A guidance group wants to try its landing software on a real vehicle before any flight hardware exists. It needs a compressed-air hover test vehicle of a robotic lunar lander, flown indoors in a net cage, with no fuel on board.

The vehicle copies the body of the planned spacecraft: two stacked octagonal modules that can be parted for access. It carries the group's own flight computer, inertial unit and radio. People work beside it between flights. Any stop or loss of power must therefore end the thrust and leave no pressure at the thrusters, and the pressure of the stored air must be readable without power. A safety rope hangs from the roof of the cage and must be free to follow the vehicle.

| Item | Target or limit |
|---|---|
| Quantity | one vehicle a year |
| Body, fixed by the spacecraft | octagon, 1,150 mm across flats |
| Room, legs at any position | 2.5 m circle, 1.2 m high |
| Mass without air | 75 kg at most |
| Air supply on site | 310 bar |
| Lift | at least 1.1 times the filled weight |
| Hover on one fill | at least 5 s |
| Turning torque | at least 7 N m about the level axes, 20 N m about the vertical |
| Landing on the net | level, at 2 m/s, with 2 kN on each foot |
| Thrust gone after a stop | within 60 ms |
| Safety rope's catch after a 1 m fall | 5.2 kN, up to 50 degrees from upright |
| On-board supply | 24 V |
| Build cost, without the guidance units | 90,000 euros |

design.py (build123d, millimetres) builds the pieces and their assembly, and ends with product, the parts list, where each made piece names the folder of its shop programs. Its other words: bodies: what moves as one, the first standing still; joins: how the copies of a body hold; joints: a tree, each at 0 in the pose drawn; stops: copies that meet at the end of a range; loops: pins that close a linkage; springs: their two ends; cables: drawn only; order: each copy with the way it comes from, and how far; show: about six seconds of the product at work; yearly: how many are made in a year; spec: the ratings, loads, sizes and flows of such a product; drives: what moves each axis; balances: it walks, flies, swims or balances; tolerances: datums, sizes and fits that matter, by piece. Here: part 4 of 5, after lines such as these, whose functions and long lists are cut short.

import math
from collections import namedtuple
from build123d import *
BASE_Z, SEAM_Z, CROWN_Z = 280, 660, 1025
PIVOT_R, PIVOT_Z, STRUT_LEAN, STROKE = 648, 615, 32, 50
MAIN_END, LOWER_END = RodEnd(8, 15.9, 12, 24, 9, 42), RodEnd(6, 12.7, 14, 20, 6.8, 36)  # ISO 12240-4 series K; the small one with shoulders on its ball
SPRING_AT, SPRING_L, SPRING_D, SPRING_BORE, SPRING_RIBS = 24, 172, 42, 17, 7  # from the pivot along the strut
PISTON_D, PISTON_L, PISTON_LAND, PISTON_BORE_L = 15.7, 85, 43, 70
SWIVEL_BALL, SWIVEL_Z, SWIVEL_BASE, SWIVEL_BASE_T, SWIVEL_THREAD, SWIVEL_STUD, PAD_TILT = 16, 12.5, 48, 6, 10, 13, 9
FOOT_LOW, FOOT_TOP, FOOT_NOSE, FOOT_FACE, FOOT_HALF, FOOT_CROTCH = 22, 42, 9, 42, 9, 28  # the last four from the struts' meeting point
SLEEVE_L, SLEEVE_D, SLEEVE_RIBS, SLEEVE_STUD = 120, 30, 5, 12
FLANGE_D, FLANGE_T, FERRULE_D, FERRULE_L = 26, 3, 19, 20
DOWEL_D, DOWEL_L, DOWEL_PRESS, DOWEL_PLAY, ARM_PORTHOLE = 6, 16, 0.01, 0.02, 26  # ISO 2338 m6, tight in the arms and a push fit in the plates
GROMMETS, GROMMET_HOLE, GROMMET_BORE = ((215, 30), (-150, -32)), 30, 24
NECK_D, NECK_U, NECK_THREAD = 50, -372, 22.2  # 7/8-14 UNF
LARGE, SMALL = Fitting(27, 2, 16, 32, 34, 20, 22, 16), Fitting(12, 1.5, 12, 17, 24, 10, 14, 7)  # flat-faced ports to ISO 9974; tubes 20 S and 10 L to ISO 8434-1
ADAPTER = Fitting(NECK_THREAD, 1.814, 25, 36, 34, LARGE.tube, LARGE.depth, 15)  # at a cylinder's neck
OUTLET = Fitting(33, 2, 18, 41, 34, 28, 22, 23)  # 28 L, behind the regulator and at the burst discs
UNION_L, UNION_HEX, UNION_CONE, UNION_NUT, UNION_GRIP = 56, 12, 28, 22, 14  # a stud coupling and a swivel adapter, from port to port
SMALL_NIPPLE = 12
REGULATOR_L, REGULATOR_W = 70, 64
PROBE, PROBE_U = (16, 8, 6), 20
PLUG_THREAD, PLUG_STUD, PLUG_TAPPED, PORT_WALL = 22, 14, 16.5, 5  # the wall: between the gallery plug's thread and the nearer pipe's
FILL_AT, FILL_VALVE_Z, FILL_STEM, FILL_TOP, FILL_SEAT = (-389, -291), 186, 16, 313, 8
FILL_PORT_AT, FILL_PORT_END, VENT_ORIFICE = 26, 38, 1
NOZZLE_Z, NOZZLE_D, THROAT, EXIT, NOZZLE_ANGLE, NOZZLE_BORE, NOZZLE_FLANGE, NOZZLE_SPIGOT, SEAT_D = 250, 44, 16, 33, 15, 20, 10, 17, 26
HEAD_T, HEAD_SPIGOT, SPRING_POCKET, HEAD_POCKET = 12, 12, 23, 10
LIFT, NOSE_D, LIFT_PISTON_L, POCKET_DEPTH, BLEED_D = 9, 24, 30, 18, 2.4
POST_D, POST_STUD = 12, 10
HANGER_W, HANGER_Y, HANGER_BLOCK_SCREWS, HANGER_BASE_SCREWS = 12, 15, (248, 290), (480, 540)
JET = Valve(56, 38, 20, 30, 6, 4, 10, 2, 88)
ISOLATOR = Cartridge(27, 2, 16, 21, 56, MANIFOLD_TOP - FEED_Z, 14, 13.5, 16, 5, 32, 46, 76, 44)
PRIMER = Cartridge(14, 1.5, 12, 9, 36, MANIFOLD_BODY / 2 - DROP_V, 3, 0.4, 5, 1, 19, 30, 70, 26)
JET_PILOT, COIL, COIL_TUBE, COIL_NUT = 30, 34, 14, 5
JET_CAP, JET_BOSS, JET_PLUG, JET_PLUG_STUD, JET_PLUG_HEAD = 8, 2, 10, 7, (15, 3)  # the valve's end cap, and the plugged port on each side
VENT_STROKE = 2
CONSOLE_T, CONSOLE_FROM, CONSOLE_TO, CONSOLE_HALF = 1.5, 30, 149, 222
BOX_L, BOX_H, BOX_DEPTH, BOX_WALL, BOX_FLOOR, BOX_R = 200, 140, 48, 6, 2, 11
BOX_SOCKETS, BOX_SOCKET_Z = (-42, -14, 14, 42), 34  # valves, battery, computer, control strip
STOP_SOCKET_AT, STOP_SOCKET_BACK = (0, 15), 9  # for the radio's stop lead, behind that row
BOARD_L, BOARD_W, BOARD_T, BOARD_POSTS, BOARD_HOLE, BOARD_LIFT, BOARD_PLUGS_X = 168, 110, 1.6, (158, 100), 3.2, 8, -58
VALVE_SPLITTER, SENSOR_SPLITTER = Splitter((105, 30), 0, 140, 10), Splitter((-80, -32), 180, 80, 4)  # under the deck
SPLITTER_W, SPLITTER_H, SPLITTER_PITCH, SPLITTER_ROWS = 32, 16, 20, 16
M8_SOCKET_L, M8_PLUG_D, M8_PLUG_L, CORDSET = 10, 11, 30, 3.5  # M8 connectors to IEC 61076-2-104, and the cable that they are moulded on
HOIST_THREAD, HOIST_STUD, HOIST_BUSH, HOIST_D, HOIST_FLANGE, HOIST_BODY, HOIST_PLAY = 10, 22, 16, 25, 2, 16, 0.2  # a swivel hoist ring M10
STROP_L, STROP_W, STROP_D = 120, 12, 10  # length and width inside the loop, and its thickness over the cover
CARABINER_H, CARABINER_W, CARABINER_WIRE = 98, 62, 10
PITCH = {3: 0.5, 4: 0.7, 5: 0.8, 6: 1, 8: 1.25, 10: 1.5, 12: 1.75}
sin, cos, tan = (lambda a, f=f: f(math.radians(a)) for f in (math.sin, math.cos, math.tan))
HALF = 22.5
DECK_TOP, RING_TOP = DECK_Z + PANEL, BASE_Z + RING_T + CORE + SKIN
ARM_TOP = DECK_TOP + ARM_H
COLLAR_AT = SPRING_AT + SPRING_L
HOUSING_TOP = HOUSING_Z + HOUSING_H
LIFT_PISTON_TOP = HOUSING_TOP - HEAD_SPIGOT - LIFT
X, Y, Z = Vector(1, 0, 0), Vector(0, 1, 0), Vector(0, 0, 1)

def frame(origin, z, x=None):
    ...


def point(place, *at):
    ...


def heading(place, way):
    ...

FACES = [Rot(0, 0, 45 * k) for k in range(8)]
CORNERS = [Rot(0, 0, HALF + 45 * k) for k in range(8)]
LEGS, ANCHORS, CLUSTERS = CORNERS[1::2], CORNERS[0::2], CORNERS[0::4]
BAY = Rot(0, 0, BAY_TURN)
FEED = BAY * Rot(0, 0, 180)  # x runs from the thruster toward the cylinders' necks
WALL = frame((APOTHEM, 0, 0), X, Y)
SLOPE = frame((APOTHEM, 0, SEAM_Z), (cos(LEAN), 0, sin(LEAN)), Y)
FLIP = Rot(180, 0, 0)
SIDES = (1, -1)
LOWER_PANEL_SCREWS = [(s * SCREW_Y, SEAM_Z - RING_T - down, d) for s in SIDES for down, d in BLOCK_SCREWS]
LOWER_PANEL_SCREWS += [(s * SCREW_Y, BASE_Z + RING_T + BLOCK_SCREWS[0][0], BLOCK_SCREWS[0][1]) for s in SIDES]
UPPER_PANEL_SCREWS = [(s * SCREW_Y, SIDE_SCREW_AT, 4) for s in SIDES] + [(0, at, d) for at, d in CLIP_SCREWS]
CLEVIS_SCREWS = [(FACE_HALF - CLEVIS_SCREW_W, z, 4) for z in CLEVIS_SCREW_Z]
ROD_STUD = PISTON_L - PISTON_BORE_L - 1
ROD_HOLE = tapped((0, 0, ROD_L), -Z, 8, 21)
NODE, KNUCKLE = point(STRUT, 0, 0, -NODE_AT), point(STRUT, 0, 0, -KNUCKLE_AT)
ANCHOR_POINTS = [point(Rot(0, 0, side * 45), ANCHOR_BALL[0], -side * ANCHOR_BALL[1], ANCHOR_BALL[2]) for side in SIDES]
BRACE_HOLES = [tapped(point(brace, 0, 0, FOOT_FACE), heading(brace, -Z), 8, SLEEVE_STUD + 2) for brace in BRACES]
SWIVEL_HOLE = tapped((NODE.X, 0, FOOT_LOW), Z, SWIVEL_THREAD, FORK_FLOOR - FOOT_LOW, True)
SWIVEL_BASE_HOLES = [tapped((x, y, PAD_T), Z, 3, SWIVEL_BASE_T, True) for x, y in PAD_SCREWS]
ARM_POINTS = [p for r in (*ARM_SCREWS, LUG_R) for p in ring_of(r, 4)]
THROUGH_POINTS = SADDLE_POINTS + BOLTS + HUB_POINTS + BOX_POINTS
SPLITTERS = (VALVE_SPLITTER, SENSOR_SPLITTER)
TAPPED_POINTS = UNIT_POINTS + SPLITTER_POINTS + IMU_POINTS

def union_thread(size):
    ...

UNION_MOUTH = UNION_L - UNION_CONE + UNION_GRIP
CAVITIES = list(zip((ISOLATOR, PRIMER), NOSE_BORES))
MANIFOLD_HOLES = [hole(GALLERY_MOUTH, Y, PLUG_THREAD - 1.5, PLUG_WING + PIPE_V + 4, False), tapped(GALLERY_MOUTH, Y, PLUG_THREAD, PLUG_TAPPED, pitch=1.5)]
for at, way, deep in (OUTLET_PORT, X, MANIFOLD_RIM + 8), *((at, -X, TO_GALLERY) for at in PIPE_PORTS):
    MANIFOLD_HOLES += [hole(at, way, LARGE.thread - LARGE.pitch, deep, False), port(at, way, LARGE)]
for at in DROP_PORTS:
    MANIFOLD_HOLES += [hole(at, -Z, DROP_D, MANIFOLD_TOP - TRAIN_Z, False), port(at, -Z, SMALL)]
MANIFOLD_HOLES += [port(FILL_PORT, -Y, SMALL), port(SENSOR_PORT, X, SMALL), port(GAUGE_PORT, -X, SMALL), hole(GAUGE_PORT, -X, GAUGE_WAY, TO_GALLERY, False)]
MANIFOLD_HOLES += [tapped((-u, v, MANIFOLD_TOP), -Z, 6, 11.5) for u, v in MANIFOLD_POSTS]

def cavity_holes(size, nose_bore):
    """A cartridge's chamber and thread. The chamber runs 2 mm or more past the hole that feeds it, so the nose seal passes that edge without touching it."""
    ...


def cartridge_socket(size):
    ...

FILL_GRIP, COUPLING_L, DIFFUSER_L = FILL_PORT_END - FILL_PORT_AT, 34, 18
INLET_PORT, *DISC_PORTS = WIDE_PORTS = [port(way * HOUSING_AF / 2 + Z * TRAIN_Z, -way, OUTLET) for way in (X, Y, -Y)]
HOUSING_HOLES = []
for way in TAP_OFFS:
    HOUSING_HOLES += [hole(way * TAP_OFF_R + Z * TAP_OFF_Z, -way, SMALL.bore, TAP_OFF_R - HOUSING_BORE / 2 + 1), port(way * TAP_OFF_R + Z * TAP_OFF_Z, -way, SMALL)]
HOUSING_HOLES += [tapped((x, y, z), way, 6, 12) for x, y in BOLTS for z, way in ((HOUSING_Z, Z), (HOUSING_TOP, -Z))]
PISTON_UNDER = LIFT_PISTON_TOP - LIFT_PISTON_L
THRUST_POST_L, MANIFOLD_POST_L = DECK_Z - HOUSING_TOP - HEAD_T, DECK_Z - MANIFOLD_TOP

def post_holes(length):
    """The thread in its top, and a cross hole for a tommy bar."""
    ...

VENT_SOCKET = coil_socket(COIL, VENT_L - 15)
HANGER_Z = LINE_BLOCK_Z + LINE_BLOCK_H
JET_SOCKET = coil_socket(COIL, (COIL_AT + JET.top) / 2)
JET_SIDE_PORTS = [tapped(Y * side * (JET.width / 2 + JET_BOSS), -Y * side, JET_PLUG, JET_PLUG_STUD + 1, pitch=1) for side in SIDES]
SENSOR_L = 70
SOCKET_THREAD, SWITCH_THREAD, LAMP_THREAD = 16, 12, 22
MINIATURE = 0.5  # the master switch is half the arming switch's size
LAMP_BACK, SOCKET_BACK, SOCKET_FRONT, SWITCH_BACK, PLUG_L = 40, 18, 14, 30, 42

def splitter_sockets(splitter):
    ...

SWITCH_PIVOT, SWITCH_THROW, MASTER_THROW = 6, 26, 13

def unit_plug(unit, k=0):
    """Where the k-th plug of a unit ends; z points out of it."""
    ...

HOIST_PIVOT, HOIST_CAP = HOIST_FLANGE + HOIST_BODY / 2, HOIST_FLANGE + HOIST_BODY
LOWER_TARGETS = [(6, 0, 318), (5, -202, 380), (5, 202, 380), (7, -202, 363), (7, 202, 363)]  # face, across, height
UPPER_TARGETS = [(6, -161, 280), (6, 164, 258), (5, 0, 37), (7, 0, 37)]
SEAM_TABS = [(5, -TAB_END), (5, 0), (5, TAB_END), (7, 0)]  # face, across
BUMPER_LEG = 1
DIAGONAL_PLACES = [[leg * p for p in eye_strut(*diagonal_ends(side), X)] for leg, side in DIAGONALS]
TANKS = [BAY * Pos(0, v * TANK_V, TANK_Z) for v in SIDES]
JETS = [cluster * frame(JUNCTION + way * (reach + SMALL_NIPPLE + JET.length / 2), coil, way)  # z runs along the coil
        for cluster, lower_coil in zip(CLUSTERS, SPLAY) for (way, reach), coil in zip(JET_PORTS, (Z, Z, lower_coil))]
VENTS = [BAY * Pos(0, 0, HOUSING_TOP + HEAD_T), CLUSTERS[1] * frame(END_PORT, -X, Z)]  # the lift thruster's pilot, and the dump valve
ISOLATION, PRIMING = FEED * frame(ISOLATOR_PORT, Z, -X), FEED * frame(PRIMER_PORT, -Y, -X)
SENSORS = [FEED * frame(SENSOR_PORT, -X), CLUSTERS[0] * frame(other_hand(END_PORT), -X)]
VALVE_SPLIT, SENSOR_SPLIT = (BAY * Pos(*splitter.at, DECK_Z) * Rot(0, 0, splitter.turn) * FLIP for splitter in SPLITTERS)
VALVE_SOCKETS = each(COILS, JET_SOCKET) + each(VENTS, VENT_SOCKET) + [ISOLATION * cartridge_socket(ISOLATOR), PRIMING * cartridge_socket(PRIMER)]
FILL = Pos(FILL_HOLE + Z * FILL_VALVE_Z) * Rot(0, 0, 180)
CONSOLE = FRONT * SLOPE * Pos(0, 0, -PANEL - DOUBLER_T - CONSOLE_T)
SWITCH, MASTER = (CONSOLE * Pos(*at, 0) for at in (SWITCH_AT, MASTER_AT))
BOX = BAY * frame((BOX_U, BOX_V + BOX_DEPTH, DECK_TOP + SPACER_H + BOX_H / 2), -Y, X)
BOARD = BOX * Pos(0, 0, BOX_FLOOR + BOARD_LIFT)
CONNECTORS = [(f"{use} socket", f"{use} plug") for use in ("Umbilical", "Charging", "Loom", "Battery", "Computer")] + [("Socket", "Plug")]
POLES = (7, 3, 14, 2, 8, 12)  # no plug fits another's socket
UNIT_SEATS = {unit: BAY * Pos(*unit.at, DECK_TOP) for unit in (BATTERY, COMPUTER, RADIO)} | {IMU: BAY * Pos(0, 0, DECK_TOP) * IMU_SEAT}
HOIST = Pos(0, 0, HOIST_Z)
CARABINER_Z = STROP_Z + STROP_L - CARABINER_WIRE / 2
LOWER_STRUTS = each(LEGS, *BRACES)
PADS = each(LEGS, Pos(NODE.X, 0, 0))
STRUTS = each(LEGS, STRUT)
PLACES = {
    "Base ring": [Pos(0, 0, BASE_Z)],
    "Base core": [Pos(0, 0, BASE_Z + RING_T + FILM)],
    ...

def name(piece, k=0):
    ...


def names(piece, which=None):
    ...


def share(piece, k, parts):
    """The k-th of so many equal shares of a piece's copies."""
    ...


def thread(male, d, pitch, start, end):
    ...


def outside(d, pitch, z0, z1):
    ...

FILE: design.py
def inside(d, pitch, z0, z1):
    return thread(False, d, pitch, Z * z0, Z * z1)


def threads_of(holes):
    return [thread(False, h.d, h.pitch, h.at, h.at + h.along * h.depth) for h in holes if h.pitch]


def stud_of(size):
    return outside(size.thread, size.pitch, 0, -size.stud)


def studs_of(size, length):
    return stud_of(size), outside(size.thread, size.pitch, length, length + size.stud)


def in_line_ports(length, *sizes):
    return [thread(False, size.thread, size.pitch, X * s * length / 2, X * s * (length / 2 - size.stud - 2)) for s, size in zip(SIDES, sizes)]


def m8_thread(place=Pos()):
    return thread(True, 8, 1, point(place, 0, 0, 2), point(place, 0, 0, M8_SOCKET_L))


def coupling_threads(size):
    return stud_of(size), outside(union_thread(size), 2, UNION_HEX, UNION_CONE)


def union_threads(size):
    return stud_of(size), inside(union_thread(size), 2, UNION_MOUTH, UNION_MOUTH - UNION_GRIP)


def made(material, finish, *threads, **more):
    return {"material": material, "finish": finish, **({"threads": list(threads)} if threads else {}), **more}


def bought(what, finish, material, grams, *threads):
    return {"bought": what, "finish": finish, "material": material, "grams": grams, **({"threads": list(threads)} if threads else {})}


SHEET, BAR, STRONG, STEEL, BRASS, FOAM = "aluminium 5052-H32", "aluminium 6061-T6", "aluminium 7075-T6", "stainless steel 316", "brass C360", "foam"
CARBON, TAPE, GREY, TAN, BLACK = "#48474a paint", "#c07a22 plastic", "#a9a7a6 paint", "#cdc296 paint", "#1d1e22 paint"
BRIGHT, BARE, AMBER = "stainless steel", "aluminium", "#cf8428 plastic"
JET_UNIT = "solenoid valve 2/2, pilot-assisted, shut without power, 24 V 10 W, 4 mm seat, 100 bar, M12 x 1.5 ports"
VENT_UNIT = "solenoid cartridge vent valve, balanced poppet, shut without power, 24 V 10 W, 4 mm seat, 100 bar, M12 x 1.5"
DUMP_UNIT = "solenoid cartridge vent valve, balanced poppet, open without power, 24 V 10 W continuous, 4 mm seat, 100 bar, M12 x 1.5"
ISOLATION_UNIT = "solenoid cartridge isolation valve, pilot-assisted, shut without power, 24 V 12 W, 350 bar, M27 x 2"
PRIMING_UNIT = "solenoid cartridge valve, shut without power, 24 V 10 W, 0.4 mm seat, 350 bar, M14 x 1.5"
SWIVEL_UNIT = "ball swivel for a levelling foot, 16 mm ball with friction ring, M10 stud, 8 kN"
FILL_UNIT = "three-way fill and vent plug valve with T-handle, 350 bar, bulkhead M16 x 1.5"
HOIST_UNIT = ("swivel hoist ring M10 with long bolt, working load 5.4 kN in any direction, "
              f"made up with a covered {STROP_D} mm endless strop, five turns of 3 mm HMPE cord, that breaks at 50 kN, working load 7.1 kN")
SWITCH_UNIT = "toggle switch, two poles closing in turn, off - on - momentary on, 28 V 5 A, M12 x 0.75 bush"
MASTER_UNIT = "miniature toggle switch, single pole, 28 V 5 A, M6 x 0.75 bush"
LAMP_THREADS = outside(LAMP_THREAD, 1.5, 0, -20)
CAP_THREAD, M8_PLUG_THREAD = inside(FILL_STEM, 1.5, -FILL_GRIP, 0), inside(8, 1, 2, M8_SOCKET_L)

PIECES = {
    **{n: made(STRONG, CARBON) for n in ("Lower skin", "Upper skin", "Base skin", "Crown skin", "Deck skin")},
    **{n: made(SHEET, CARBON) for n in ("Corner doubler", "Crown clip", "Upper seam ring")},
    **{n: made(FOAM, TAPE) for n in ("Lower core", "Upper core", "Base core", "Crown core", "Deck core")},
    **{n: made(SHEET, GREY) for n in ("Base ring", "Lower seam ring", "Crown ring", "Rim strip", "Lower corner strip", "Leg corner strip", "Long edge strip", "Short edge strip")},
    **{n: made(SHEET, TAN) for n in ("Corner cap", "Seam cap", "Brow cap", "Tip cap", "Crown gusset", "Box cover", "Guard bow")},
    **{n: made(BAR, TAN) for n in ("Base block", "Corner block", "Leg block", "Nut plate", "Leg clevis", "Strut anchor", "Spring cap", "Foot socket", "Sleeve collar", "Strut ferrule",
                                   "Deck arm", "Hub plate", "Strut lug", "Strut eye", "Driver box")},
    **{n: made(BAR, BLACK) for n in ("Main tube", "Lower tube", "Diagonal tube", "Tie tube")},
    **{n: made(BAR, BARE) for n in ("Panel insert", "Through insert", "Arm insert", "Float insert", "Lug insert", "Tapped insert", "Stem insert", "Saddle", "Band shoe", "Lift nozzle",
                                    "Thruster head", "Block hanger", "Box spacer")},
    **{n: made(STEEL, BRIGHT) for n in ("Feed pipe", "Fill line", "Inner line", "Outer line")},
    "Target": made("PET", "white plastic"),
    "Seam tab": made(SHEET, "#cf8428 paint"),
    "Strut rod": made(STRONG, "grey anodised aluminium", outside(8, PITCH[8], 0, -ROD_STUD), *threads_of([ROD_HOLE])),
    "Strut piston": made("acetal (POM)", "white plastic", inside(8, PITCH[8], 0, PISTON_BORE_L - PISTON_L)),
    "Guide collar": made(BRASS, "brass"),
    "Strut spring": made("TPU", AMBER),
    "Guard sleeve": made(FOAM, AMBER),
    "Sleeve fitting": made(BAR, TAN, outside(8, PITCH[8], -FLANGE_T, -FLANGE_T - SLEEVE_STUD)),
    "Foot block": made(STRONG, TAN, *threads_of([*BRACE_HOLES, SWIVEL_HOLE])),
    "Foot bumper": made("PA12", AMBER),
    "Footpad": made(SHEET, "#5b554b paint"),
    "Cylinder liner": made("rubber NBR", "black rubber"),
    "Band liner": made("rubber NR", "#8a3a30 plastic"),
    "Band": made("stainless steel 304", BRIGHT),
    "Manifold": made(BAR, BARE, *threads_of(MANIFOLD_HOLES + [h for cavity in CAVITIES for h in cavity_holes(*cavity)])),
    "Thruster housing": made(BAR, BARE, *threads_of(HOUSING_HOLES + WIDE_PORTS)),
    "Thrust post": made(STRONG, BARE, outside(6, PITCH[6], 0, -HEAD_T - POST_STUD), *threads_of(post_holes(THRUST_POST_L))),
    "Manifold post": made(BAR, BARE, outside(6, PITCH[6], 0, -POST_STUD), *threads_of(post_holes(MANIFOLD_POST_L))),
    "Lift piston": made("acetal (POM)", "white plastic"),
    "Lift spring": made("stainless steel 304", BRIGHT),
    **{n: made(BAR, "#7d6a55 paint") for n in ("Gauge block", "Line block")},
    "Cluster block": made(BAR, BARE),
    **{n: made(BAR, BARE, stud_of(SMALL)) for n in ("Jet nozzle", "Level nozzle")},
    "Control strip": made(SHEET, "white paint"),
    "Driver board": made("FR4", "green plastic"),
    "Tether plate": made(BAR, BARE),

    # Stainless screws, A2-70; each screw, stud and plain nut goes in with medium threadlocker
    **{n: {"bought": "ISO4762 M5x20"} for n in ("Seam screw", "Arm screw", "Lug screw", "Saddle screw", "Seat screw")},
    **{n: {"bought": "ISO4762 M5x16"} for n in ("Anchor screw", "Diagonal screw", "Cluster screw", "Tether screw", "Bow screw")},
    **{n: {"bought": "ISO4762 M5x12"} for n in ("Tie screw", "Unit screw")},
    **{n: {"bought": "ISO4762 M5x25"} for n in ("Manifold screw", "Hub screw", "Arm bolt", "Hanger screw", "Splitter screw")},
    **{n: {"bought": "ISO4762 M5x60"} for n in ("Deck lug screw", "Line block screw")},
    **{n: {"bought": "ISO4762 M6x35"} for n in ("Foot bolt", "Anchor bolt")},
    **{n: {"bought": "ISO7040 M6"} for n in ("Foot nut", "Anchor nut")},
    **{n: {"bought": size} for n, size in {
        "Seam dowel": "ISO2338 5x16", "Large panel screw": "ISO7380 M4x20", "Small panel screw": "ISO7380 M3x20", "Large block screw": "ISO7380 M4x16", "Small block screw": "ISO7380 M3x16",
        "Large panel nut": "ISO10511 M4", "Small panel nut": "ISO10511 M3", "Clevis screw": "ISO4762 M4x20", "Pivot bolt": "ISO4762 M8x35", "Pivot nut": "ISO7040 M8",
        "Band screw": "ISO4762 M6x40", "Nozzle screw": "ISO4762 M6x20", "Hoist nut": "ISO4032 M10", "Hoist washer": "ISO7089 M10", "Hub dowel": f"ISO2338 {DOWEL_D}x{DOWEL_L}",
        "Main lock nut": "ISO4035 M8", "Lower lock nut": "ISO4035 M6", "Pad screw": "ISO10642 M3x8", "Thrust screw": "ISO4762 M5x30",
        "Strip nut": "ISO4032 M4", "Cover screw": "ISO7380 M3x8", "Board screw": "ISO4762 M3x8", "Box screw": "ISO4762 M5x40",
        "O-ring": "ORING 31x3", "Piston O-ring": "ORING 30x3"}.items()},  # the O-rings are of low-temperature nitrile, and go in with silicone grease
    "Float washer": bought("thick washer M5, DIN 7349", BRIGHT, "stainless steel", 2.4),
    "Band spring": bought("stack of twelve disc springs 18 x 6.2 x 0.8, six nested pairs", "blackened steel", "spring steel", 17),
    "Swivel stud": bought(SWIVEL_UNIT, BRIGHT, "steel", 28, outside(SWIVEL_THREAD, PITCH[SWIVEL_THREAD], FOOT_LOW, FOOT_LOW + SWIVEL_STUD)),
    "Swivel socket": bought(SWIVEL_UNIT, BARE, "aluminium", 38, *threads_of(SWIVEL_BASE_HOLES)),
    "Main rod end": bought("rod end M8, male, ISO 12240-4 K", BRIGHT, "steel", 30, outside(8, PITCH[8], -14, -MAIN_END.length)),
    "Main ball": bought("rod end M8, male, ISO 12240-4 K", BRIGHT, "steel", 10),
    "Lower rod end": bought("rod end M6, male, with a wide ball", BRIGHT, "steel", 16, outside(6, PITCH[6], -12, -LOWER_END.length)),
    "Lower ball": bought("rod end M6, male, with a wide ball", BRIGHT, "steel", 5),
    "Grommet": bought("cable grommet for a 30 mm hole", "black rubber", "rubber", 5),
    "Air cylinder": bought("air cylinder, carbon wound on aluminium, 28 l, 310 bar, neck 7/8-14 UNF", "#70746f paint", "carbon composite", 10500,
                           thread(False, NECK_THREAD, ADAPTER.pitch, X * NECK_U, X * (NECK_U + ADAPTER.stud + 4))),
    "Cylinder adapter": bought("cylinder adapter with burst disc, 7/8-14 UNF to 20 mm tube, 350 bar", BRIGHT, "stainless steel", 220, stud_of(ADAPTER)),
    "Pipe fitting": bought("compression fitting, 20 mm tube to M27 x 2 with face seal, 350 bar", BRIGHT, "stainless steel", 150, stud_of(LARGE)),
    "Line fitting": bought("compression fitting, 10 mm tube to M12 x 1.5 with face seal, 350 bar", BRIGHT, "stainless steel", 30, stud_of(SMALL)),
    "Outlet coupling": bought("stud coupling 28 L, M33 x 2 with face seal, 160 bar", BRIGHT, "stainless steel", 150, *coupling_threads(OUTLET)),
    "Outlet union": bought("swivel nut adapter 28 L, M33 x 2 with face seal, 160 bar", BRIGHT, "stainless steel", 210, *union_threads(OUTLET)),
    "Inlet coupling": bought("stud coupling 20 S, M27 x 2 with face seal, 400 bar", BRIGHT, "stainless steel", 130, *coupling_threads(LARGE)),
    "Inlet union": bought("swivel nut adapter 20 S, M27 x 2 with face seal, 400 bar", BRIGHT, "stainless steel", 190, *union_threads(LARGE)),
    "Burst disc": bought("burst disc holder with balanced outlets, 23 mm bore, 65 bar, M33 x 2", BARE, "aluminium", 105, stud_of(OUTLET)),
    "Small nipple": bought("adjustable hexagon nipple M12 x 1.5 with face seals", BRIGHT, "stainless steel", 25, *studs_of(SMALL, SMALL_NIPPLE)),
    "Temperature probe": bought("surface temperature sensor Pt100", BARE, "aluminium", 3),
    "Gallery plug": bought("port plug M22 x 1.5 with round head, hexagon socket and face seal, 400 bar", BRIGHT, "stainless steel", 60, outside(PLUG_THREAD, 1.5, 0, -PLUG_STUD)),
    "Port plug": bought("port plug M12 x 1.5 with round head, hexagon socket and face seal, 400 bar", BRIGHT, "stainless steel", 18, stud_of(SMALL)),
    "Regulator": bought("dome-loaded regulator, 310 to 41 bar, M27 x 2 in and M33 x 2 out", BARE, "aluminium", 1100, *in_line_ports(REGULATOR_L, LARGE, OUTLET)),
    "Isolation valve": bought(ISOLATION_UNIT, "black plastic", "stainless steel", 520, stud_of(ISOLATOR), m8_thread(cartridge_socket(ISOLATOR))),
    "Isolation poppet": bought(ISOLATION_UNIT, BRIGHT, "stainless steel", 90),
    "Priming valve": bought(PRIMING_UNIT, "black plastic", "stainless steel", 170, stud_of(PRIMER), m8_thread(cartridge_socket(PRIMER))),
    "Priming poppet": bought(PRIMING_UNIT, BRIGHT, "stainless steel", 10),
    "Fill valve": bought(FILL_UNIT, BRIGHT, "stainless steel", 480, outside(FILL_STEM, 1.5, BASE_Z - FILL_VALVE_Z, FILL_TOP - FILL_VALVE_Z),
                         *(thread(True, FILL_STEM, 1.5, X * s * (FILL_PORT_AT - 3), X * s * FILL_PORT_END) for s in SIDES)),
    "Fill union": bought("union nut with cutting ring, 10 mm tube, M16 x 1.5, 350 bar", BRIGHT, "stainless steel", 24, CAP_THREAD),
    "Fill coupling": bought("fill coupling with non-return valve, 15 micron filter and bleed screw, 350 bar, M16 x 1.5", BRIGHT, "stainless steel", 80, CAP_THREAD),
    "Vent diffuser": bought("vent restrictor, 1 mm orifice, two opposed outlets, 350 bar, M16 x 1.5", BRIGHT, "stainless steel", 42, CAP_THREAD),
    "Fill handle": bought(FILL_UNIT, "#1c2f8a plastic", "nylon", 90),
    "Fill nut": bought("bulkhead nut M16 x 1.5", BRIGHT, "stainless steel", 14, inside(FILL_STEM, 1.5, 0, 6)),
    "Vent valve": bought(VENT_UNIT, "black plastic", "stainless steel", 220, stud_of(SMALL), m8_thread(VENT_SOCKET)),
    "Vent poppet": bought(VENT_UNIT, BRIGHT, "stainless steel", 25),
    "Dump valve": bought(DUMP_UNIT, "black plastic", "stainless steel", 220, stud_of(SMALL), m8_thread(VENT_SOCKET)),
    "Dump poppet": bought(DUMP_UNIT, BRIGHT, "stainless steel", 25),
    "Pressure sensor": bought("pressure transducer, 24 V, 4 to 20 mA, M12 x 1.5", BRIGHT, "stainless steel", 90, stud_of(SMALL), m8_thread(Pos(0, 0, SENSOR_L))),
    "Gauge": bought("pressure gauge 63 mm, 100 bar, back entry M12 x 1.5", "black plastic", "stainless steel", 130, stud_of(SMALL)),
    "Store gauge": bought("pressure gauge 50 mm, 400 bar, with restrictor and blow-out back, back entry M12 x 1.5", "black plastic", "stainless steel", 90, stud_of(SMALL)),
    "Relief valve": bought("relief valve, 50 bar, M12 x 1.5", BRIGHT, "stainless steel", 90, stud_of(SMALL)),
    "Jet valve": bought(JET_UNIT, "#5d93b8 paint", "aluminium", 210, *in_line_ports(JET.length, SMALL, SMALL), outside(COIL_TUBE, 1, JET.top - 1, JET.top + COIL_NUT),
                        *threads_of(JET_SIDE_PORTS)),
    "Blanking screw": bought("blanking screw M10 x 1 with hexagon socket and face seal, 100 bar", BARE, "aluminium", 2.5, outside(JET_PLUG, 1, 0, -JET_PLUG_STUD)),
    "Jet coil": bought(JET_UNIT, "black plastic", "copper", 80, m8_thread(JET_SOCKET)),
    "Coil nut": bought("coil nut M14 x 1", "black plastic", "PA6", 2, inside(COIL_TUBE, 1, 0, COIL_NUT)),
    "Jet poppet": bought(JET_UNIT, BRIGHT, "stainless steel", 20),
    "Orange lamp": bought("LED panel lamp 22 mm, orange, 24 V 0.5 W", "#f08a3c plastic", "PC", 18, LAMP_THREADS),
    "Green lamp": bought("LED panel lamp 22 mm, green, 24 V 0.5 W", "#39b061 plastic", "PC", 18, LAMP_THREADS),
    "Yellow lamp": bought("LED panel lamp 22 mm, yellow, 24 V 0.5 W", "#d6b224 plastic", "PC", 18, LAMP_THREADS),
    "Lamp nut": bought("panel nut M22 x 1.5", "black plastic", "PA6", 2, inside(LAMP_THREAD, 1.5, 0, 5)),
    "Arming switch": bought(SWITCH_UNIT, "black plastic", "bakelite", 22, outside(SWITCH_THREAD, 0.75, 0, 10)),
    "Arming lever": bought(SWITCH_UNIT, "chrome", "brass", 3),
    "Switch nut": bought("panel nut M12 x 0.75", "chrome", "brass", 2, inside(SWITCH_THREAD, 0.75, 0, 3)),
    "Master switch": bought(MASTER_UNIT, "black plastic", "bakelite", 5, outside(MINIATURE * SWITCH_THREAD, 0.75, 0, 8)),
    "Master lever": bought(MASTER_UNIT, "chrome", "brass", 0.4),
    "Master nut": bought("panel nut M6 x 0.75", "chrome", "brass", 0.6, inside(MINIATURE * SWITCH_THREAD, 0.75, 0, 2)),
    **{n: bought(f"keyed circular socket M16, {poles} poles, {7 if poles < 4 else 3} A, M16 x 1.5 mounting thread", "chrome", "brass", 18,
                 outside(SOCKET_THREAD, 1.5, 0, -SOCKET_BACK), outside(SOCKET_THREAD, 0.75, 4, SOCKET_FRONT)) for (n, _), poles in zip(CONNECTORS, POLES)},
    **{n: bought(f"keyed circular plug M16, {poles} poles, {7 if poles < 4 else 3} A, with strain relief", "black plastic", "PA6", 22,
                 inside(SOCKET_THREAD, 0.75, 4, SOCKET_FRONT)) for (_, n), poles in zip(CONNECTORS, POLES)},
    "Socket nut": bought("panel nut M16 x 1.5", "chrome", "brass", 4, inside(SOCKET_THREAD, 1.5, 0, 3)),
    "Stop socket": bought("keyed circular socket M8, B-coded, 5 poles, 3 A, M8 x 1 mounting thread", "chrome", "brass", 6, outside(8, 1, 0, -STOP_SOCKET_BACK), m8_thread()),
    "Stop plug": bought("moulded plug M8, B-coded, 5 poles, 3 A", "red plastic", "TPU", 4, M8_PLUG_THREAD),
    "Valve splitter": bought("M8 distribution box, ten sockets of 3 poles, 6 A, with moulded cable", "black plastic", "PBT", 110, *map(m8_thread, splitter_sockets(VALVE_SPLITTER))),
    "Sensor splitter": bought("M8 distribution box, four sockets of 4 poles, with moulded cable", "black plastic", "PBT", 60, *map(m8_thread, splitter_sockets(SENSOR_SPLITTER))),
    "Coil plug": bought("moulded plug M8, 3 poles, 3 A", "black plastic", "TPU", 4, M8_PLUG_THREAD),
    "Sensor plug": bought("moulded plug M8, 4 poles, 3 A", "grey plastic", "TPU", 4, M8_PLUG_THREAD),
    "Battery": bought("NiMH battery pack 24 V 4 Ah with fuse, thermistor and low-voltage cut-off", "black plastic", "ABS", 1500),
    "Flight computer": bought("PC/104 flight computer in its case, 24 V 15 W", TAN, "aluminium", 1000),
    "Inertial unit": bought("fibre-optic inertial unit, 24 V 12 W", BARE, "aluminium", 750),
    "Radio": bought("radio modem with aerial, and a remote stop contact on a connector of its own, 24 V 3 W", "dark grey paint", "aluminium", 160),
    "Hoist bolt": bought(HOIST_UNIT, "blackened steel", "steel", 62, outside(HOIST_THREAD, PITCH[HOIST_THREAD], 0, -HOIST_STUD)),
    "Hoist swivel": bought(HOIST_UNIT, "blackened steel", "steel", 42),
    "Hoist bail": bought(HOIST_UNIT, "blackened steel", "steel", 66),
    "Strop": bought(HOIST_UNIT, "grey plastic", "HMPE fibre", 18),
    "Carabiner": bought("screw-gate carabiner, 25 kN", "#d8601e paint", "aluminium", 70),
}
for piece, facts in PIECES.items():
    if "bought" not in facts:
        facts["folder"] = piece.lower().replace(" ", "_")
    elif facts["bought"].startswith("ISO"):
        facts["finish"] = BRIGHT

# ---------------------------------------------------------------- bonded, pressed, crimped and linked joins
JOINS = []
DECK_TAPPED, BASE_TAPPED = range(len(TAPPED_POINTS)), range(len(TAPPED_POINTS), len(PLACES["Tapped insert"]))
DECK_THROUGH, BASE_THROUGH = range(len(THROUGH_POINTS)), range(len(THROUGH_POINTS), len(PLACES["Through insert"]))


def join(how, piece, k, other, *which):
    JOINS.extend([name(piece, k), name(other, n), how] for n in which or (0,))


def panel_insert_numbers(level, k):
    lower, upper = len(LOWER_PANEL_SCREWS + CLEVIS_SCREWS), len(UPPER_PANEL_SCREWS)
    return range(k * lower, (k + 1) * lower) if level == "Lower" else range(8 * lower + k * upper, 8 * lower + (k + 1) * upper)


for k in range(8):
    after, pair = (k + 1) % 8, k // 2
    for level in ("Lower", "Upper"):
        join("glue", f"{level} core", k, f"{level} skin", 2 * k, 2 * k + 1)
        join("glue", f"{level} core", k, "Panel insert", *panel_insert_numbers(level, k))
    for ring in ("Base ring", "Lower seam ring"):
        join("glue", "Lower skin", 2 * k, ring)
    join("glue", "Lower skin", 2 * k + 1, "Base core")
    join("glue", "Upper skin", 2 * k + 1, "Upper seam ring")
    join("glue", "Upper skin", 2 * k, "Crown ring")
    join("glue", "Upper skin", 2 * k, "Rim strip", k)
    join("glue", "Crown clip", k, "Crown skin")
    join("glue", "Nut plate", k, "Upper seam ring")
    join("glue", "Base block", k, "Base ring")
    join("glue", "Corner doubler", k, "Upper skin", 2 * k + 1, 2 * after + 1)
    join("glue", "Base block", k, "Lower skin", 2 * k + 1, 2 * after + 1)
    join("glue", "Leg block" if k % 2 else "Corner block", pair, "Lower skin", 2 * k + 1, 2 * after + 1)
    lower = [("Corner cap", k), ("Leg corner strip", pair), ("Leg clevis", pair)] if k % 2 else [("Corner cap", k), ("Lower corner strip", pair), ("Corner cap", 8 + pair)]
    upper = [("Seam cap", k), ("Long edge strip", pair), ("Brow cap", pair)] if k % 2 else [("Seam cap", k), ("Short edge strip", pair), ("Tip cap", pair)]
    for skin, covers in (("Lower skin", lower), ("Upper skin", upper)):
        for cover in covers:
            join("glue", *cover, skin, 2 * k, 2 * after)
    for fitting_name in ("Sleeve fitting", "Sleeve collar", "Strut ferrule", "Guard sleeve"):
        join("glue", fitting_name, k, "Lower tube", k)
for level in ("Base", "Crown"):
    join("glue", f"{level} core", 0, f"{level} ring")
    join("glue", f"{level} core", 0, f"{level} skin")
join("glue", "Deck core", 0, "Deck skin", 0, 1)
join("glue", "Deck core", 0, "Through insert", *range(len(THROUGH_POINTS)))
join("glue", "Deck core", 0, "Arm insert", *range(len(ARM_POINTS)))
join("glue", "Deck core", 0, "Float insert", 0, 1)
join("glue", "Deck core", 0, "Tapped insert", *DECK_TAPPED)
join("glue", "Base core", 0, "Tapped insert", *BASE_TAPPED)
join("glue", "Base core", 0, "Through insert", *BASE_THROUGH)
join("glue", "Base core", 0, "Lug insert", *range(4))
join("glue", "Base core", 0, "Stem insert")
for k, (face, _, _) in enumerate(LOWER_TARGETS + UPPER_TARGETS):
    join("glue", "Target", k, "Lower skin" if k < len(LOWER_TARGETS) else "Upper skin", 2 * face)
for k, (face, _) in enumerate(SEAM_TABS):  # fast to the upper module only, so that it can be lifted off
    join("glue", "Seam tab", k, "Rim strip", face)
join("glue", "Foot bumper", 0, "Footpad", BUMPER_LEG)
for k in range(4):
    join("glue", "Crown gusset", k, "Upper skin", 4 * k + 1, 4 * k + 3)
    join("press", "Deck arm", k, "Hub dowel", *share("Hub dowel", k, 4))
    join("glue", "Main tube", k, "Guide collar", k)
    join("glue", "Main tube", k, "Foot socket", k)
    join("glue", "Diagonal tube", k, "Strut eye", 2 * k, 2 * k + 1)
    join("glue", "Tie tube", k, "Strut eye", 8 + 2 * k, 9 + 2 * k)
    join("glue", "Cylinder liner", k, "Air cylinder", k // 2)
    join("glue", "Cylinder liner", k, "Band liner", k)
for k in range(2):
    join("glue", "Seam dowel", k, "Nut plate", 4 * k)
    join("crimp", "Feed pipe", k, "Cylinder adapter", k)
    join("crimp", "Feed pipe", k, "Pipe fitting", k)
    join("crimp", "Inner line", k, "Line fitting", 4 * k, 4 * k + 1)
    join("crimp", "Outer line", k, "Line fitting", 4 * k + 2, 4 * k + 3)
join("crimp", "Fill line", 0, "Line fitting", 8)
join("crimp", "Fill line", 0, "Fill union")
join("glue", "Temperature probe", 0, "Regulator")
join("glue", "Temperature probe", 1, "Air cylinder")
join("linked", "Strop", 0, "Hoist bail")
join("linked", "Carabiner", 0, "Strop")

# ---------------------------------------------------------------- what moves
BODIES, JOINTS, LOOPS, STOPS, SPRINGS, DRIVES = {"frame": []}, [], [], [], [], []


def joint(joint_name, kind, on, moves, place, axis, **more):
    JOINTS.append({"name": joint_name, "type": kind, "on": on, "moves": moves, "at": list(place.position), "axis": list(heading(place, axis)), **more})

for k, strut in enumerate(STRUTS):
    rod, leg, wishbone, pad, stroke = f"rod {k + 1}", f"leg {k + 1}", f"wishbone {k + 1}", f"pad {k + 1}", f"leg {k + 1} stroke"
    BODIES[rod] = [name(n, k) for n in ("Main rod end", "Main lock nut", "Spring cap", "Strut rod", "Strut piston", "Strut spring")]
    BODIES[leg] = [name(n, k) for n in ("Guide collar", "Main tube", "Foot socket")]
    BODIES[wishbone] = [name(n, k) for n in ("Foot block", "Foot bolt", "Foot nut", "Swivel stud")]
    BODIES[wishbone] += [name(n, i) for n in ("Sleeve fitting", "Lower tube", "Guard sleeve", "Sleeve collar", "Strut ferrule", "Lower lock nut", "Lower rod end") for i in (2 * k, 2 * k + 1)]
    BODIES[pad] = [name("Footpad", k), name("Swivel socket", k), *names("Pad screw", share("Pad screw", k, 4))] + names("Foot bumper") * (k == BUMPER_LEG)
    joint(f"leg {k + 1} swing", "hinge", "frame", rod, strut, Y)  # a ball joint, which the pin at the foot keeps in one plane
    joint(stroke, "slide", rod, leg, strut * Pos(0, 0, -COLLAR_AT), Z, range=[0, STROKE])
    STOPS += [{"joint": stroke, "at": 0, "between": [name("Guide collar", k), name("Strut piston", k)]},
              {"joint": stroke, "at": STROKE, "between": [name("Guide collar", k), name("Strut rod", k)]}]
    SPRINGS.append({"copy": name("Strut spring", k), "from": [leg, list(point(strut, 0, 0, -COLLAR_AT))], "to": [rod, list(point(strut, 0, 0, -SPRING_AT))]})
    joint(f"{wishbone} swing", "hinge", "frame", wishbone, LEGS[k] * Pos(ANCHOR_POINTS[0]), Y)  # on the line through its two rod ends
    LOOPS.append({"between": [wishbone, leg], "at": list(point(LEGS[k], *KNUCKLE)), "axis": list(heading(LEGS[k], Y))})
    tilts = dict.fromkeys(("tilt", "lean"), [-PAD_TILT, PAD_TILT]) | ({"turn": [-90, 90]} if k == BUMPER_LEG else {})  # there the cup comes up to the lower struts
    joint(f"{pad} swivel", "ball", wishbone, pad, PADS[k] * Pos(0, 0, SWIVEL_Z), Z, range=tilts, after={stroke: STROKE}, holds_by=[name("Swivel socket", k), name("Swivel stud", k)])


def valve_axis(axis_name, case, core, place, travel, newtons, speed):
    BODIES[f"{axis_name} core"] = [core]
    joint(axis_name, "slide", "frame", f"{axis_name} core", place, Z, range=[0, travel])
    DRIVES.append({"joint": axis_name, "by": [case, core], "rated": newtons, "peak": 1.5 * newtons, "speed": speed})


valve_axis("lift", "Thruster housing-1", "Lift piston-1", Pos(0, 0, PISTON_UNDER), LIFT, 1000, 300)
BODIES["lift core"].append("Piston O-ring-1")
SPRINGS.append({"copy": "Lift spring-1", "from": ["lift core", [0, 0, LIFT_PISTON_TOP - POCKET_DEPTH]], "to": ["frame", [0, 0, HOUSING_TOP - HEAD_SPIGOT + HEAD_POCKET]]})
for k, jet in enumerate(JETS):
    valve_axis(f"jet {k + 1}", name("Jet coil", k), name("Jet poppet", k), jet * Pos(0, 0, JET.above), JET.stroke, 60, 200)
valve_axis("pilot", "Vent valve-1", "Vent poppet-1", VENTS[0] * Pos(0, 0, 40), VENT_STROKE, 20, 200)
valve_axis("dump", "Dump valve-1", "Dump poppet-1", VENTS[1] * Pos(0, 0, 40) * FLIP, VENT_STROKE, 20, 200)  # open at 0; its stroke shuts it
valve_axis("isolation", "Isolation valve-1", "Isolation poppet-1", ISOLATION * Pos(0, 0, 30), ISOLATOR.stroke, 80, 100)
valve_axis("prime", "Priming valve-1", "Priming poppet-1", PRIMING * Pos(0, 0, 30), PRIMER.stroke, 20, 200)
BODIES["fill handle"], BODIES["arming lever"], BODIES["master lever"] = ["Fill handle-1"], ["Arming lever-1"], ["Master lever-1"]
joint("fill", "hinge", "frame", "fill handle", FILL, Z, holds_by=["Fill valve-1", "Fill handle-1"])  # shut at 0, fills at 90, vents at -90; its stops lie inside the valve
joint("arm", "hinge", "frame", "arming lever", SWITCH * Pos(0, 0, SWITCH_PIVOT), -X, range=[0, 2 * SWITCH_THROW], holds_by=["Arming switch-1", "Arming lever-1"])  # off, run, reset; it springs back from reset to run
joint("power", "hinge", "frame", "master lever", MASTER * Pos(0, 0, SWITCH_PIVOT), -X, range=[0, 2 * MASTER_THROW], holds_by=["Master switch-1", "Master lever-1"])
BODIES["swivel"], BODIES["tether"] = ["Hoist swivel-1"], ["Hoist bail-1", "Strop-1", "Carabiner-1"]
joint("tether turn", "hinge", "frame", "swivel", HOIST * Pos(0, 0, HOIST_PIVOT), Z, holds_by="load")
joint("tether lean", "hinge", "swivel", "tether", HOIST * Pos(0, 0, HOIST_PIVOT), X, slack=True, holds_by="load")  # the safety rope holds it up


# ---------------------------------------------------------------- order of assembly
def put(piece, which=None, way=Z, travel=60, with_=()):
    """One step for each direction; way is in the piece's own frame; with_: the other parts of a bought unit."""
    steps = {}
    for k in range(len(PLACES[piece])) if which is None else which:
        steps.setdefault(tuple(round(v, 5) + 0 for v in heading(PLACES[piece][k], way)), []).extend(name(n, k) for n in (piece, *with_))
    return [{"put": those, "from": list(direction), "travel": travel} for direction, those in steps.items()]


def steer(piece, k, *moves, with_=()):
    """A step by several straight moves, from the copy's place outward."""
    return [{"put": [name(n, k) for n in (piece, *with_)], "path": [list(move) for move in moves]}]


def through_window(piece, k, corner, side):
    """A screw under a corner block's shelf comes in by the window to that side."""
    face = corner * Rot(0, 0, side * HALF)
    return steer(piece, k, Z * -110, heading(face, Y * side * 120), heading(face, X * 200))


def first(piece, k=0, with_=()):
    return [{"put": [name(n, k) for n in (piece, *with_)]}]


def group(title, steps, way, travel):
    return [{"group": title, "steps": steps}, {"put": [f"@{title}"], "from": list(way), "travel": travel}]


def panel_group(level, k, way, travel):
    out = heading(FACES[k] * (WALL if level == "Lower" else SLOPE), Z)
    stack = [name(f"{level} core", k)], names("Panel insert", panel_insert_numbers(level, k)), [name(f"{level} skin", 2 * k)]
    steps = first(f"{level} skin", 2 * k + 1) + [{"put": layer, "from": list(out), "travel": 30} for layer in stack]
    return group(f"{level.lower()} panel {k + 1}", steps, way or out, travel)


def eye_strut_group(piece, k, eyes, way, travel):
    return group(f"{piece.lower()} {k + 1}", first(piece, k) + put("Strut eye", eyes, -Z, 40), way, travel)


def lower_shell():
    """The base blocks come down clear of the panels and are then pressed out onto their adhesive, so that none is scraped off."""
    steps = first("Base ring") + put("Base core") + put("Lug insert") + put("Stem insert") + put("Tapped insert", BASE_TAPPED) + put("Through insert", BASE_THROUGH) + put("Base skin")
    steps += put("Strut lug", range(4, 8)) + put("Lug screw")
    for k in range(8):
        steps += panel_group("Lower", k, Z, 420)
    for k, corner in enumerate(CORNERS):
        steps += steer("Base block", k, heading(corner, X * -0.9), Z * 420)
    steps += put("Strut anchor", way=-Z) + put("Anchor screw") + put("Lower seam ring", way=-Z)
    steps += put("Corner block", way=-X, travel=100) + put("Leg block", way=-X, travel=100) + put("Large block screw") + put("Small block screw")
    steps += put("Lower corner strip", way=X) + put("Leg corner strip", way=X) + put("Corner cap", way=X) + put("Leg clevis", way=X) + put("Clevis screw")
    for k in range(4):
        steps += eye_strut_group("Tie tube", k, (8 + 2 * k, 9 + 2 * k), -Z, 200)
    return steps + put("Tie screw") + put("Fill valve", way=-Z, travel=120, with_=["Fill handle"]) + put("Fill nut") + put("Fill coupling") + put("Vent diffuser") + put("Guard bow", way=-Z, travel=200) + put("Bow screw")


def feed_train():
    """Housing, regulator and manifold get their studs on the bench. Only the two union nuts turn to join them."""
    steps = first("Thruster housing") + put("Outlet coupling") + put("Burst disc") + put("Line fitting", (0, 4))
    for piece, ring, k, way in (("Lift nozzle", "O-ring", 0, -Z), ("Lift piston", "Piston O-ring", 0, Z), ("Thruster head", "O-ring", 1, Z)):
        steps += put("Lift spring") * k + group(piece.lower(), first(piece) + put(ring, [k], -way, 90), way, 130)
    steps += put("Nozzle screw") + put("Vent valve", with_=["Vent poppet"]) + put("Thrust post")
    regulator = first("Regulator") + put("Outlet union") + put("Inlet union") + put("Temperature probe", [0])
    manifold = first("Manifold") + put("Gallery plug") + put("Port plug", (2, 3)) + put("Pipe fitting") + put("Inlet coupling") + put("Line fitting", [8])
    manifold += put("Isolation valve", travel=80, with_=["Isolation poppet"]) + put("Priming valve", with_=["Priming poppet"]) + put("Pressure sensor", [0]) + put("Manifold post")
    return steps + group("regulator", regulator, heading(FEED, X), 60) + group("manifold", manifold, heading(FEED, X), 120)


def propulsion_deck():
    steps = first("Deck skin") + put("Deck core") + put("Through insert", DECK_THROUGH) + put("Arm insert") + put("Float insert") + put("Tapped insert", DECK_TAPPED) + put("Deck skin", [1]) + put("Grommet")
    steps += put("Hub plate")
    for k in range(4):
        steps += group(f"deck arm {k + 1}", first("Deck arm", k) + put("Hub dowel", share("Hub dowel", k, 4), -Z, 20), Z, 90)
    steps += put("Hub screw") + put("Arm screw") + put("Strut lug", range(4)) + put("Deck lug screw", travel=90)
    steps += put("Valve splitter") + put("Sensor splitter") + put("Splitter screw") + put("Coil plug", range(10, 20)) + put("Sensor plug", range(2, 6))
    steps += put("Saddle", way=-Y) + put("Saddle screw")
    for k in range(2):
        cylinder = first("Air cylinder", k) + put("Cylinder liner", (2 * k, 2 * k + 1), travel=800) + put("Band liner", (2 * k, 2 * k + 1), travel=800) + put("Cylinder adapter", [k])
        cylinder += put("Temperature probe", [1]) * (k == 0)
        steps += group(f"cylinder {k + 1}", cylinder, -Z, 300)
    steps += put("Band", way=-Y, travel=200) + put("Band shoe", way=-Y, travel=200) + put("Band spring", travel=200) + put("Band screw", travel=200) + group("feed train", feed_train(), -Z, 320)
    hoist = first("Tether plate") + put("Hoist bolt", with_=["Hoist swivel", "Hoist bail", "Strop"]) + put("Hoist washer") + put("Hoist nut")
    steps += put("Thrust screw", travel=100) + put("Float washer") + put("Manifold screw") + group("hoist plate", hoist, Z, 60) + put("Tether screw")
    steps += put("Feed pipe", way=-X, travel=250) + put("Store gauge", travel=250)  # the gauge follows the pipes, to leave their nuts free for the spanner
    steps += group("fill line", first("Fill line") + put("Fill union", way=-Z), heading(BAY, -Y), 450)
    for k, cluster in enumerate(CLUSTERS):
        block = first(("Gauge block", "Line block")[k]) + put("Port plug", [k]) + put("Line fitting", (4 * k + 1, 4 * k + 2))
        block += put("Dump valve", with_=["Dump poppet"]) + put("Relief valve") if k else put("Pressure sensor", [1]) + put("Gauge")
        steps += steer("Inner line", k, heading(cluster, X * 16), Z * -200) + group(f"line block {k + 1}", block, heading(cluster, X), 150)
    steps += put("Coil plug", range(6, 10), travel=20) + put("Sensor plug", range(2), travel=20)
    for k, (_, lower_eye, _) in enumerate(DIAGONAL_PLACES):
        steps += eye_strut_group("Diagonal tube", k, (2 * k, 2 * k + 1), heading(lower_eye, -Z), 450)
    return steps + put("Diagonal screw", range(4))


def wishbone_steps(k):
    steps = first("Foot block", k) + put("Swivel stud", [k], -Z, with_=["Swivel socket"])
    for i in (2 * k, 2 * k + 1):
        strut = first("Lower tube", i) + put("Sleeve fitting", [i], -Z) + put("Guard sleeve", [i], travel=650) + put("Sleeve collar", [i], travel=520) + put("Strut ferrule", [i])
        strut += put("Lower lock nut", [i]) + put("Lower rod end", [i], with_=["Lower ball"])
        steps += group(f"lower strut {i + 1} whole", strut, heading(LOWER_STRUTS[i], Z), 60)
    return steps + put("Footpad", [k], -Z) + put("Pad screw", share("Pad screw", k, 4)) + put("Foot bumper") * (k == BUMPER_LEG)


def leg_steps(k):
    one = [k]
    steps = first("Strut rod", k) + put("Guide collar", one, -Z, 200) + put("Strut piston", one, -Z, 100) + put("Strut spring", one, Z, 200) + put("Spring cap", one)
    steps += put("Main lock nut", one) + put("Main rod end", one, with_=["Main ball"]) + put("Main tube", one, -Z, 130) + put("Foot socket", one, -Z)
    return steps + group(f"wishbone {k + 1} whole", wishbone_steps(k), heading(STRUTS[k], -Z), 80) + put("Foot bolt", one) + put("Foot nut", one, travel=20)


def cluster_steps(k):
    three = share("Jet valve", k, 2)
    steps = first("Cluster block", k) + put("Line fitting", [4 * k + 3]) + put("Small nipple", three)
    for i in three:
        steps += group(f"jet valve {i + 1}", first("Jet valve", i, ["Jet poppet"]) + put("Blanking screw", (2 * i, 2 * i + 1)), heading(JETS[i], X), 60)
    return steps + put("Jet coil", three) + put("Coil nut", three) + put("Jet nozzle", [k]) + put("Level nozzle", share("Level nozzle", k, 2)) + put("Coil plug", three, travel=20)


def put_all(pieces):
    return [step for piece in pieces for step in put(piece)]


def driver_steps():
    return first("Driver box") + put("Driver board", travel=90) + put("Board screw", travel=90) + put("Stop socket") + put_all(n for n, _ in CONNECTORS[2:]) + put("Box cover") + put("Cover screw")


def console_steps():
    steps, out = first("Control strip"), heading(SWITCH, Z)
    for use, nut, size in (("Arming", "Switch nut", 1), ("Master", "Master nut", MINIATURE)):
        bush, lever = SWITCH_PIVOT + 4 * size + 0.2, heading(PLACES[f"{use} lever"][0], Z)
        steps += steer(f"{use} switch", 0, out * -bush, lever * -50, with_=[f"{use} lever"]) + steer(nut, 0, out * (bush - CONSOLE_T), lever * 50)
    return steps + put_all(["Orange lamp", "Green lamp", "Yellow lamp", "Lamp nut", "Umbilical socket", "Charging socket", "Socket nut"])


def upper_shell():
    steps = first("Upper seam ring")
    for k in range(8):
        steps += panel_group("Upper", k, None, 60)
    steps += put("Corner doubler", way=-X) + put("Crown gusset", way=-X) + put("Nut plate", way=-X) + put("Seam dowel", way=-Z)
    steps += group("crown", first("Crown ring") + put("Crown core", way=-Z) + put("Crown skin", way=-Z), Z, 60) + put("Crown clip")
    steps += put("Large panel screw") + put("Small panel screw") + put("Large panel nut", travel=20) + put("Small panel nut", travel=20) + put("Rim strip")
    for piece in ("Long edge strip", "Short edge strip", "Seam cap", "Brow cap", "Tip cap", "Seam tab"):
        steps += put(piece, way=X)
    return steps + group("control strip", console_steps(), heading(CONSOLE, -Z), 80) + put("Strip nut")


ORDER = lower_shell() + group("propulsion deck", propulsion_deck(), Z, 520)
for k, leg in enumerate(LEGS):
    ORDER += steer("Diagonal screw", 4 + k, heading(leg, X * -140), Z * -300)
ORDER += put("Arm bolt")
for k, side in enumerate(SIDES):
    ORDER += steer("Block hanger", k, heading(CLUSTERS[k], X * -90), heading(CLUSTERS[k], Y * side * -100), Z * -300)
ORDER += put("Hanger screw") + put("Line block screw", travel=80)
for k in range(4):
    ORDER += group(f"leg {k + 1} whole", leg_steps(k), -Z, 700)
ORDER += put("Pivot bolt") + put("Pivot nut") + put("Anchor bolt") + put("Anchor nut", travel=30) + put("Outer line", travel=400)
for k, cluster in enumerate(CLUSTERS):
    ORDER += group(f"cluster {k + 1}", cluster_steps(k), heading(cluster, X), 500)
ORDER += put("Cluster screw", travel=25) + put("Battery") + put("Flight computer") + put("Inertial unit") + put("Radio") + put("Unit screw", travel=120) + put("Seat screw", travel=120)
ORDER += put("Box spacer") + group("valve driver", driver_steps(), Z, 100) + put("Box screw", travel=600) + put("Stop plug") + put_all(n for _, n in CONNECTORS[2:])
ORDER += [{"put": ["Carabiner-1"], "along": "Strop-1"}]  # the carabiner is hooked on through its gate, which is drawn shut
ORDER += group("upper module", upper_shell(), Z, 420)
for k, corner in enumerate(CORNERS):
    ORDER += through_window("Seam screw", 2 * k, corner, 1) + through_window("Seam screw", 2 * k + 1, corner, -1)
ORDER += put("Umbilical plug") + put("Charging plug") + put("Target")


# ---------------------------------------------------------------- harness
def cable(d, start, end, *via, finish="black rubber", lead=None, body="frame"):
    """Out of one terminal, round the corners at four diameters' radius, and into the other; z points out of each terminal."""
    corners = [start.position, point(start, 0, 0, lead or 6 * d), *map(Vector, via), point(end, 0, 0, lead or 6 * d), end.position]
    ways = [(b - a).normalized() for a, b in zip(corners, corners[1:])]
    through = [(corners[0], ways[0])]
    for corner, before, after in zip(corners[1:], ways, ways[1:]):
        angle = before.get_angle(after)
        if angle > 1:
            reach = 4 * d * max(tan(angle / 2), 0.5)
            through += [(corner - before * reach, before), (corner + after * reach, after)]
    return {"d": d, "finish": finish, "through": [[body, list(at), list(way)] for at, way in through + [(corners[-1], ways[-1])]]}


def bay(*points):
    return [point(BAY, *p) for p in points]


def terminal(piece, k, z, x=0):
    return PLACES[piece][k] * Pos(x, 0, z) * (FLIP if z < 0 else Pos())


def plug_end(piece, k=0):
    return terminal(piece, k, M8_SOCKET_L if piece in ("Coil plug", "Sensor plug", "Stop plug") else PLUG_L)


def valve_cable(valve, way, *via):
    """From a way of the splitter to a valve, with a plug at each end."""
    return cable(CORDSET, plug_end("Coil plug", len(VALVE_SOCKETS) + way), plug_end("Coil plug", valve), *via, lead=CORDSET_LEAD)


def sensor_cable(end, way, *via):
    return cable(CORDSET, plug_end("Sensor plug", len(SENSORS) + way), end, *via, finish="grey plastic", lead=CORDSET_LEAD)


def jet_cable(k, jet, way):
    """Down between the cylinders, along the hanger, to which it is tied, and round the cluster block to a coil."""
    side = SIDES[k] if jet == 2 else SIDES[jet]
    flank, level = -SIDES[k] * HANGER_Y + side * (HANGER_W / 2 + 2), HANGER_Z + (3 if jet == 2 else 8)
    drop, height = plug_end("Coil plug", len(VALVE_SOCKETS) + way).position, 312 - 6 * jet
    run = [(200, flank, height), (330, flank, level), (495, flank, level), (545, side * 26, level - 20)]
    run += [(610, side * 70, 200)] if jet == 2 else [(605, side * 62, 244), (618, side * 102, 262)]
    return valve_cable(3 * k + jet, way, (drop.X, drop.Y, height + 70), *bay((60 + 20 * jet, -110, height)) * k, *(point(CLUSTERS[k], *p) for p in run))


def trunk(d, k, end, *via, **more):
    """A splitter's moulded-in cable; it turns up through its grommet a little beyond the middle."""
    start, (u, v) = (VALVE_SPLIT, SENSOR_SPLIT)[k] * frame((SPLITTERS[k].length / 2, 0, SPLITTER_H / 2), X), GROMMETS[k]
    return cable(d, start, end, point(BAY, u + math.copysign(5, u), v, start.position.Z), *via, **more)


BATTERY_PLUGS, COMPUTER_PLUGS, RADIO_PLUGS, IMU_PLUGS = ([seat * unit_plug(unit, k) for k in range(unit.plugs)] for unit, seat in UNIT_SEATS.items())
PROBE_ENDS = [place * frame((PROBE[0] / 2, 0, PROBE[2] / 2), X) for place in PLACES["Temperature probe"]]
CORDSET_LEAD = M8_PLUG_L - M8_SOCKET_L + 6 * CORDSET
LOW, OVER = DECK_TOP + 6, ARM_TOP + 6  # the harness is tied down to the deck and onto its arms; the ties are left out
LAMP_COPIES = [("Orange lamp", 0), ("Green lamp", 0), ("Green lamp", 1), ("Yellow lamp", 0), ("Yellow lamp", 1)]

# Supply: the battery, 24 V, 5.8 A with all loads on, by its own two-pole plug to J1 of the driver board; it is charged through the control strip's lower socket, with the master switch off.
# Valve rail, 24 V, fuse F1 7 A, through the arming relay K1: ten coils of 0.42 A (isolation 0.5 A), each on a low-side switch with a 38 V clamp, at J2. One cable, with four pins for the
#   common feed, leads to the valve splitter, and a plugged cable from there to each coil: Q1 to Q6 jets 1 to 6, Q7 lift pilot, Q8 dump (its coil shuts it), Q9 isolation, Q10 priming.
# Logic rail, 24 V, fuse F2 3 A, through the master switch (J4), at J3: flight computer 0.6 A, and through it inertial unit 0.5 A, radio 0.13 A and, by the sensor splitter, both pressure sensors
#   and both temperature probes. K1's coil hangs on this rail, so the master switch makes the whole vehicle dead.
# 5 V rail, 0.05 A, from U1: the sequencer A1, which takes its orders from the computer at J3. The five lamps, 24 V 20 mA, hang on Q11 to Q15 at J4.
# Stop circuit: K1's coil lies in series with the arming switch (J4), the radio's stop contact (J5, by a lead of its own that passes the computer by), Q16, which the watchdog U2 holds on,
#   and K1's own second contact. Any break shuts the thrusters and the store, opens the dump valve, and latches: K1 stays out when the chain closes again.
#   Only the arming switch's sprung reset position (J4) bridges that contact, and only through Q17, which is off while any valve's gate is high.
#   The sequencer reads the valve rail, drops its gates when that fails, and tells the computer. If it hangs, its chip's own watchdog timer resets it, which drops them too.
# The dump valve is shut and the line primed only on a radio order, when the crew has left the cage.
CABLES = [
    cable(6, BATTERY_PLUGS[1], plug_end("Battery plug"), *bay((205, 220, LOW), (205, 150, LOW)), lead=45),
    cable(6, COMPUTER_PLUGS[1], plug_end("Computer plug"), *bay((-90, -175, OVER), (90, -175, OVER))),
    cable(6, plug_end("Plug"), terminal("Arming switch", 0, -SWITCH_BACK), *bay((200, -150, OVER + 10), (70, -380, OVER - 20)), finish="red plastic"),
    cable(5, COMPUTER_PLUGS[3], IMU_PLUGS[0], *bay((-180, -20, OVER), (-180, 100, OVER)), lead=40),
    cable(4, COMPUTER_PLUGS[4], RADIO_PLUGS[0], *bay((-200, -20, OVER), (-200, 20, OVER), (-200, 150, LOW + 12))),
    cable(CORDSET, RADIO_PLUGS[1], plug_end("Stop plug"), *bay((-170, 212, LOW + 12), (-30, 200, OVER), (30, 200, OVER), (170, 100, OVER + 12)), finish="red plastic", lead=CORDSET_LEAD),
    cable(2.5, terminal("Stop socket", 0, -STOP_SOCKET_BACK), BOARD * Pos(BOARD_PLUGS_X, STOP_SOCKET_AT[0], BOARD_T),
          *(point(BOX, x, STOP_SOCKET_AT[0], BOX_SOCKET_Z + 2) for x in (STOP_SOCKET_BACK + 12 - BOX_L / 2, BOARD_PLUGS_X)), finish="red plastic", lead=12),
    cable(4, COMPUTER_PLUGS[0], terminal("Umbilical socket", 0, -SOCKET_BACK), *bay((-30, -310, OVER - 12), (60, -370, OVER - 12))),
    cable(4, BATTERY_PLUGS[0], terminal("Charging socket", 0, -SOCKET_BACK), *bay((165, 180, LOW), (150, 20, OVER), (150, -20, OVER), (130, -200, LOW), (95, -330, LOW + 25)), finish="red plastic"),
    trunk(6, 0, plug_end("Loom plug"), lead=38),
    trunk(5, 1, COMPUTER_PLUGS[2], *bay((-155, -32, 700), (-155, -140, 700)), finish="grey plastic"),
    sensor_cable(plug_end("Sensor plug", 0), 1, *bay((-92, 55, 460))),
    sensor_cable(plug_end("Sensor plug", 1), 2, *bay((-62, -45, 500), (60, -45, 420), (75, 20, 300))),
    sensor_cable(PROBE_ENDS[0], 0, *bay((-72, 20, 460), (-72, 35, 360))),
    sensor_cable(PROBE_ENDS[1], 3, *bay((-108, -20, 520), (-108, 55, 505))),
    valve_cable(6, 0),
    valve_cable(7, 1, *bay((85, -20, 420), (30, -105, 385))),
    valve_cable(8, 5, *bay((20, 45, 550), (-140, 35, 550))),
    valve_cable(9, 6, *bay((85, 45, 420), (20, 105, 392))),
    *(jet_cable(k, jet, way) for k, ways in enumerate(((7, 9, 8), (2, 3, 4))) for jet, way in enumerate(ways)),
    cable(4, terminal("Arming switch", 0, -SWITCH_BACK, -5), terminal(*LAMP_COPIES[0], -LAMP_BACK, -5), finish="red plastic"),
    cable(3, terminal("Arming switch", 0, -SWITCH_BACK, 5), terminal("Master switch", 0, -MINIATURE * SWITCH_BACK), finish="red plastic"),
    cable(3, plug_end("Umbilical plug"), frame((125, -760, 1.5), Y), (-55, -600, 648), (46, -620, 305), (66, -630, 172), (120, -640, 50), (125, -660, 1.5)),  # umbilical
    cable(10, Pos(0, 0, CARABINER_Z + CARABINER_H + CARABINER_WIRE / 2), Pos(0, 0, CROWN_Z + 100) * FLIP, finish="#cdbfb8 plastic", lead=20, body="tether"),  # the end of the safety rope
]
for before, after in zip(LAMP_COPIES, LAMP_COPIES[1:]):
    CABLES.append(cable(4, terminal(*before, -LAMP_BACK, 5), terminal(*after, -LAMP_BACK, -5), finish="red plastic"))
for (piece, _), y in zip(CONNECTORS[2:], BOX_SOCKETS):  # from each socket of the box to its plug on the board
    CABLES.append(cable(4, terminal(piece, 0, -SOCKET_BACK), BOARD * Pos(BOARD_PLUGS_X, y, BOARD_T), finish="grey plastic", lead=BOX_SOCKET_Z - BOX_FLOOR - BOARD_LIFT - BOARD_T))


# ---------------------------------------------------------------- air: from a cylinder's neck to the lift nozzle, a level jet and a downward jet, from the regulator to the dump valve, and from the filling hose to the cylinders
STORE_BAR, LINE_BAR, LOW_SIDE_BAR = 310, 41, 100  # the low side works at the second and is rated for the third
PRESSURES = {"Feed pipe-1": STORE_BAR, "Fill line-1": STORE_BAR, "Manifold-1": STORE_BAR, "Thruster housing-1": LOW_SIDE_BAR, "Outer line-1": LOW_SIDE_BAR}
NECKS = [list(point(tank, NECK_U + 20, 0, 0)) for tank in TANKS]
PRIMED = {"isolation": ISOLATOR.stroke, "dump": VENT_STROKE}
FLOWS = [{"of": "air", "bar": LINE_BAR, "in": NECKS[0], "out": [0, 0, NOZZLE_Z + 3], "open": {**PRIMED, "lift": LIFT}, "shut": {**PRIMED, "lift": 0}}]
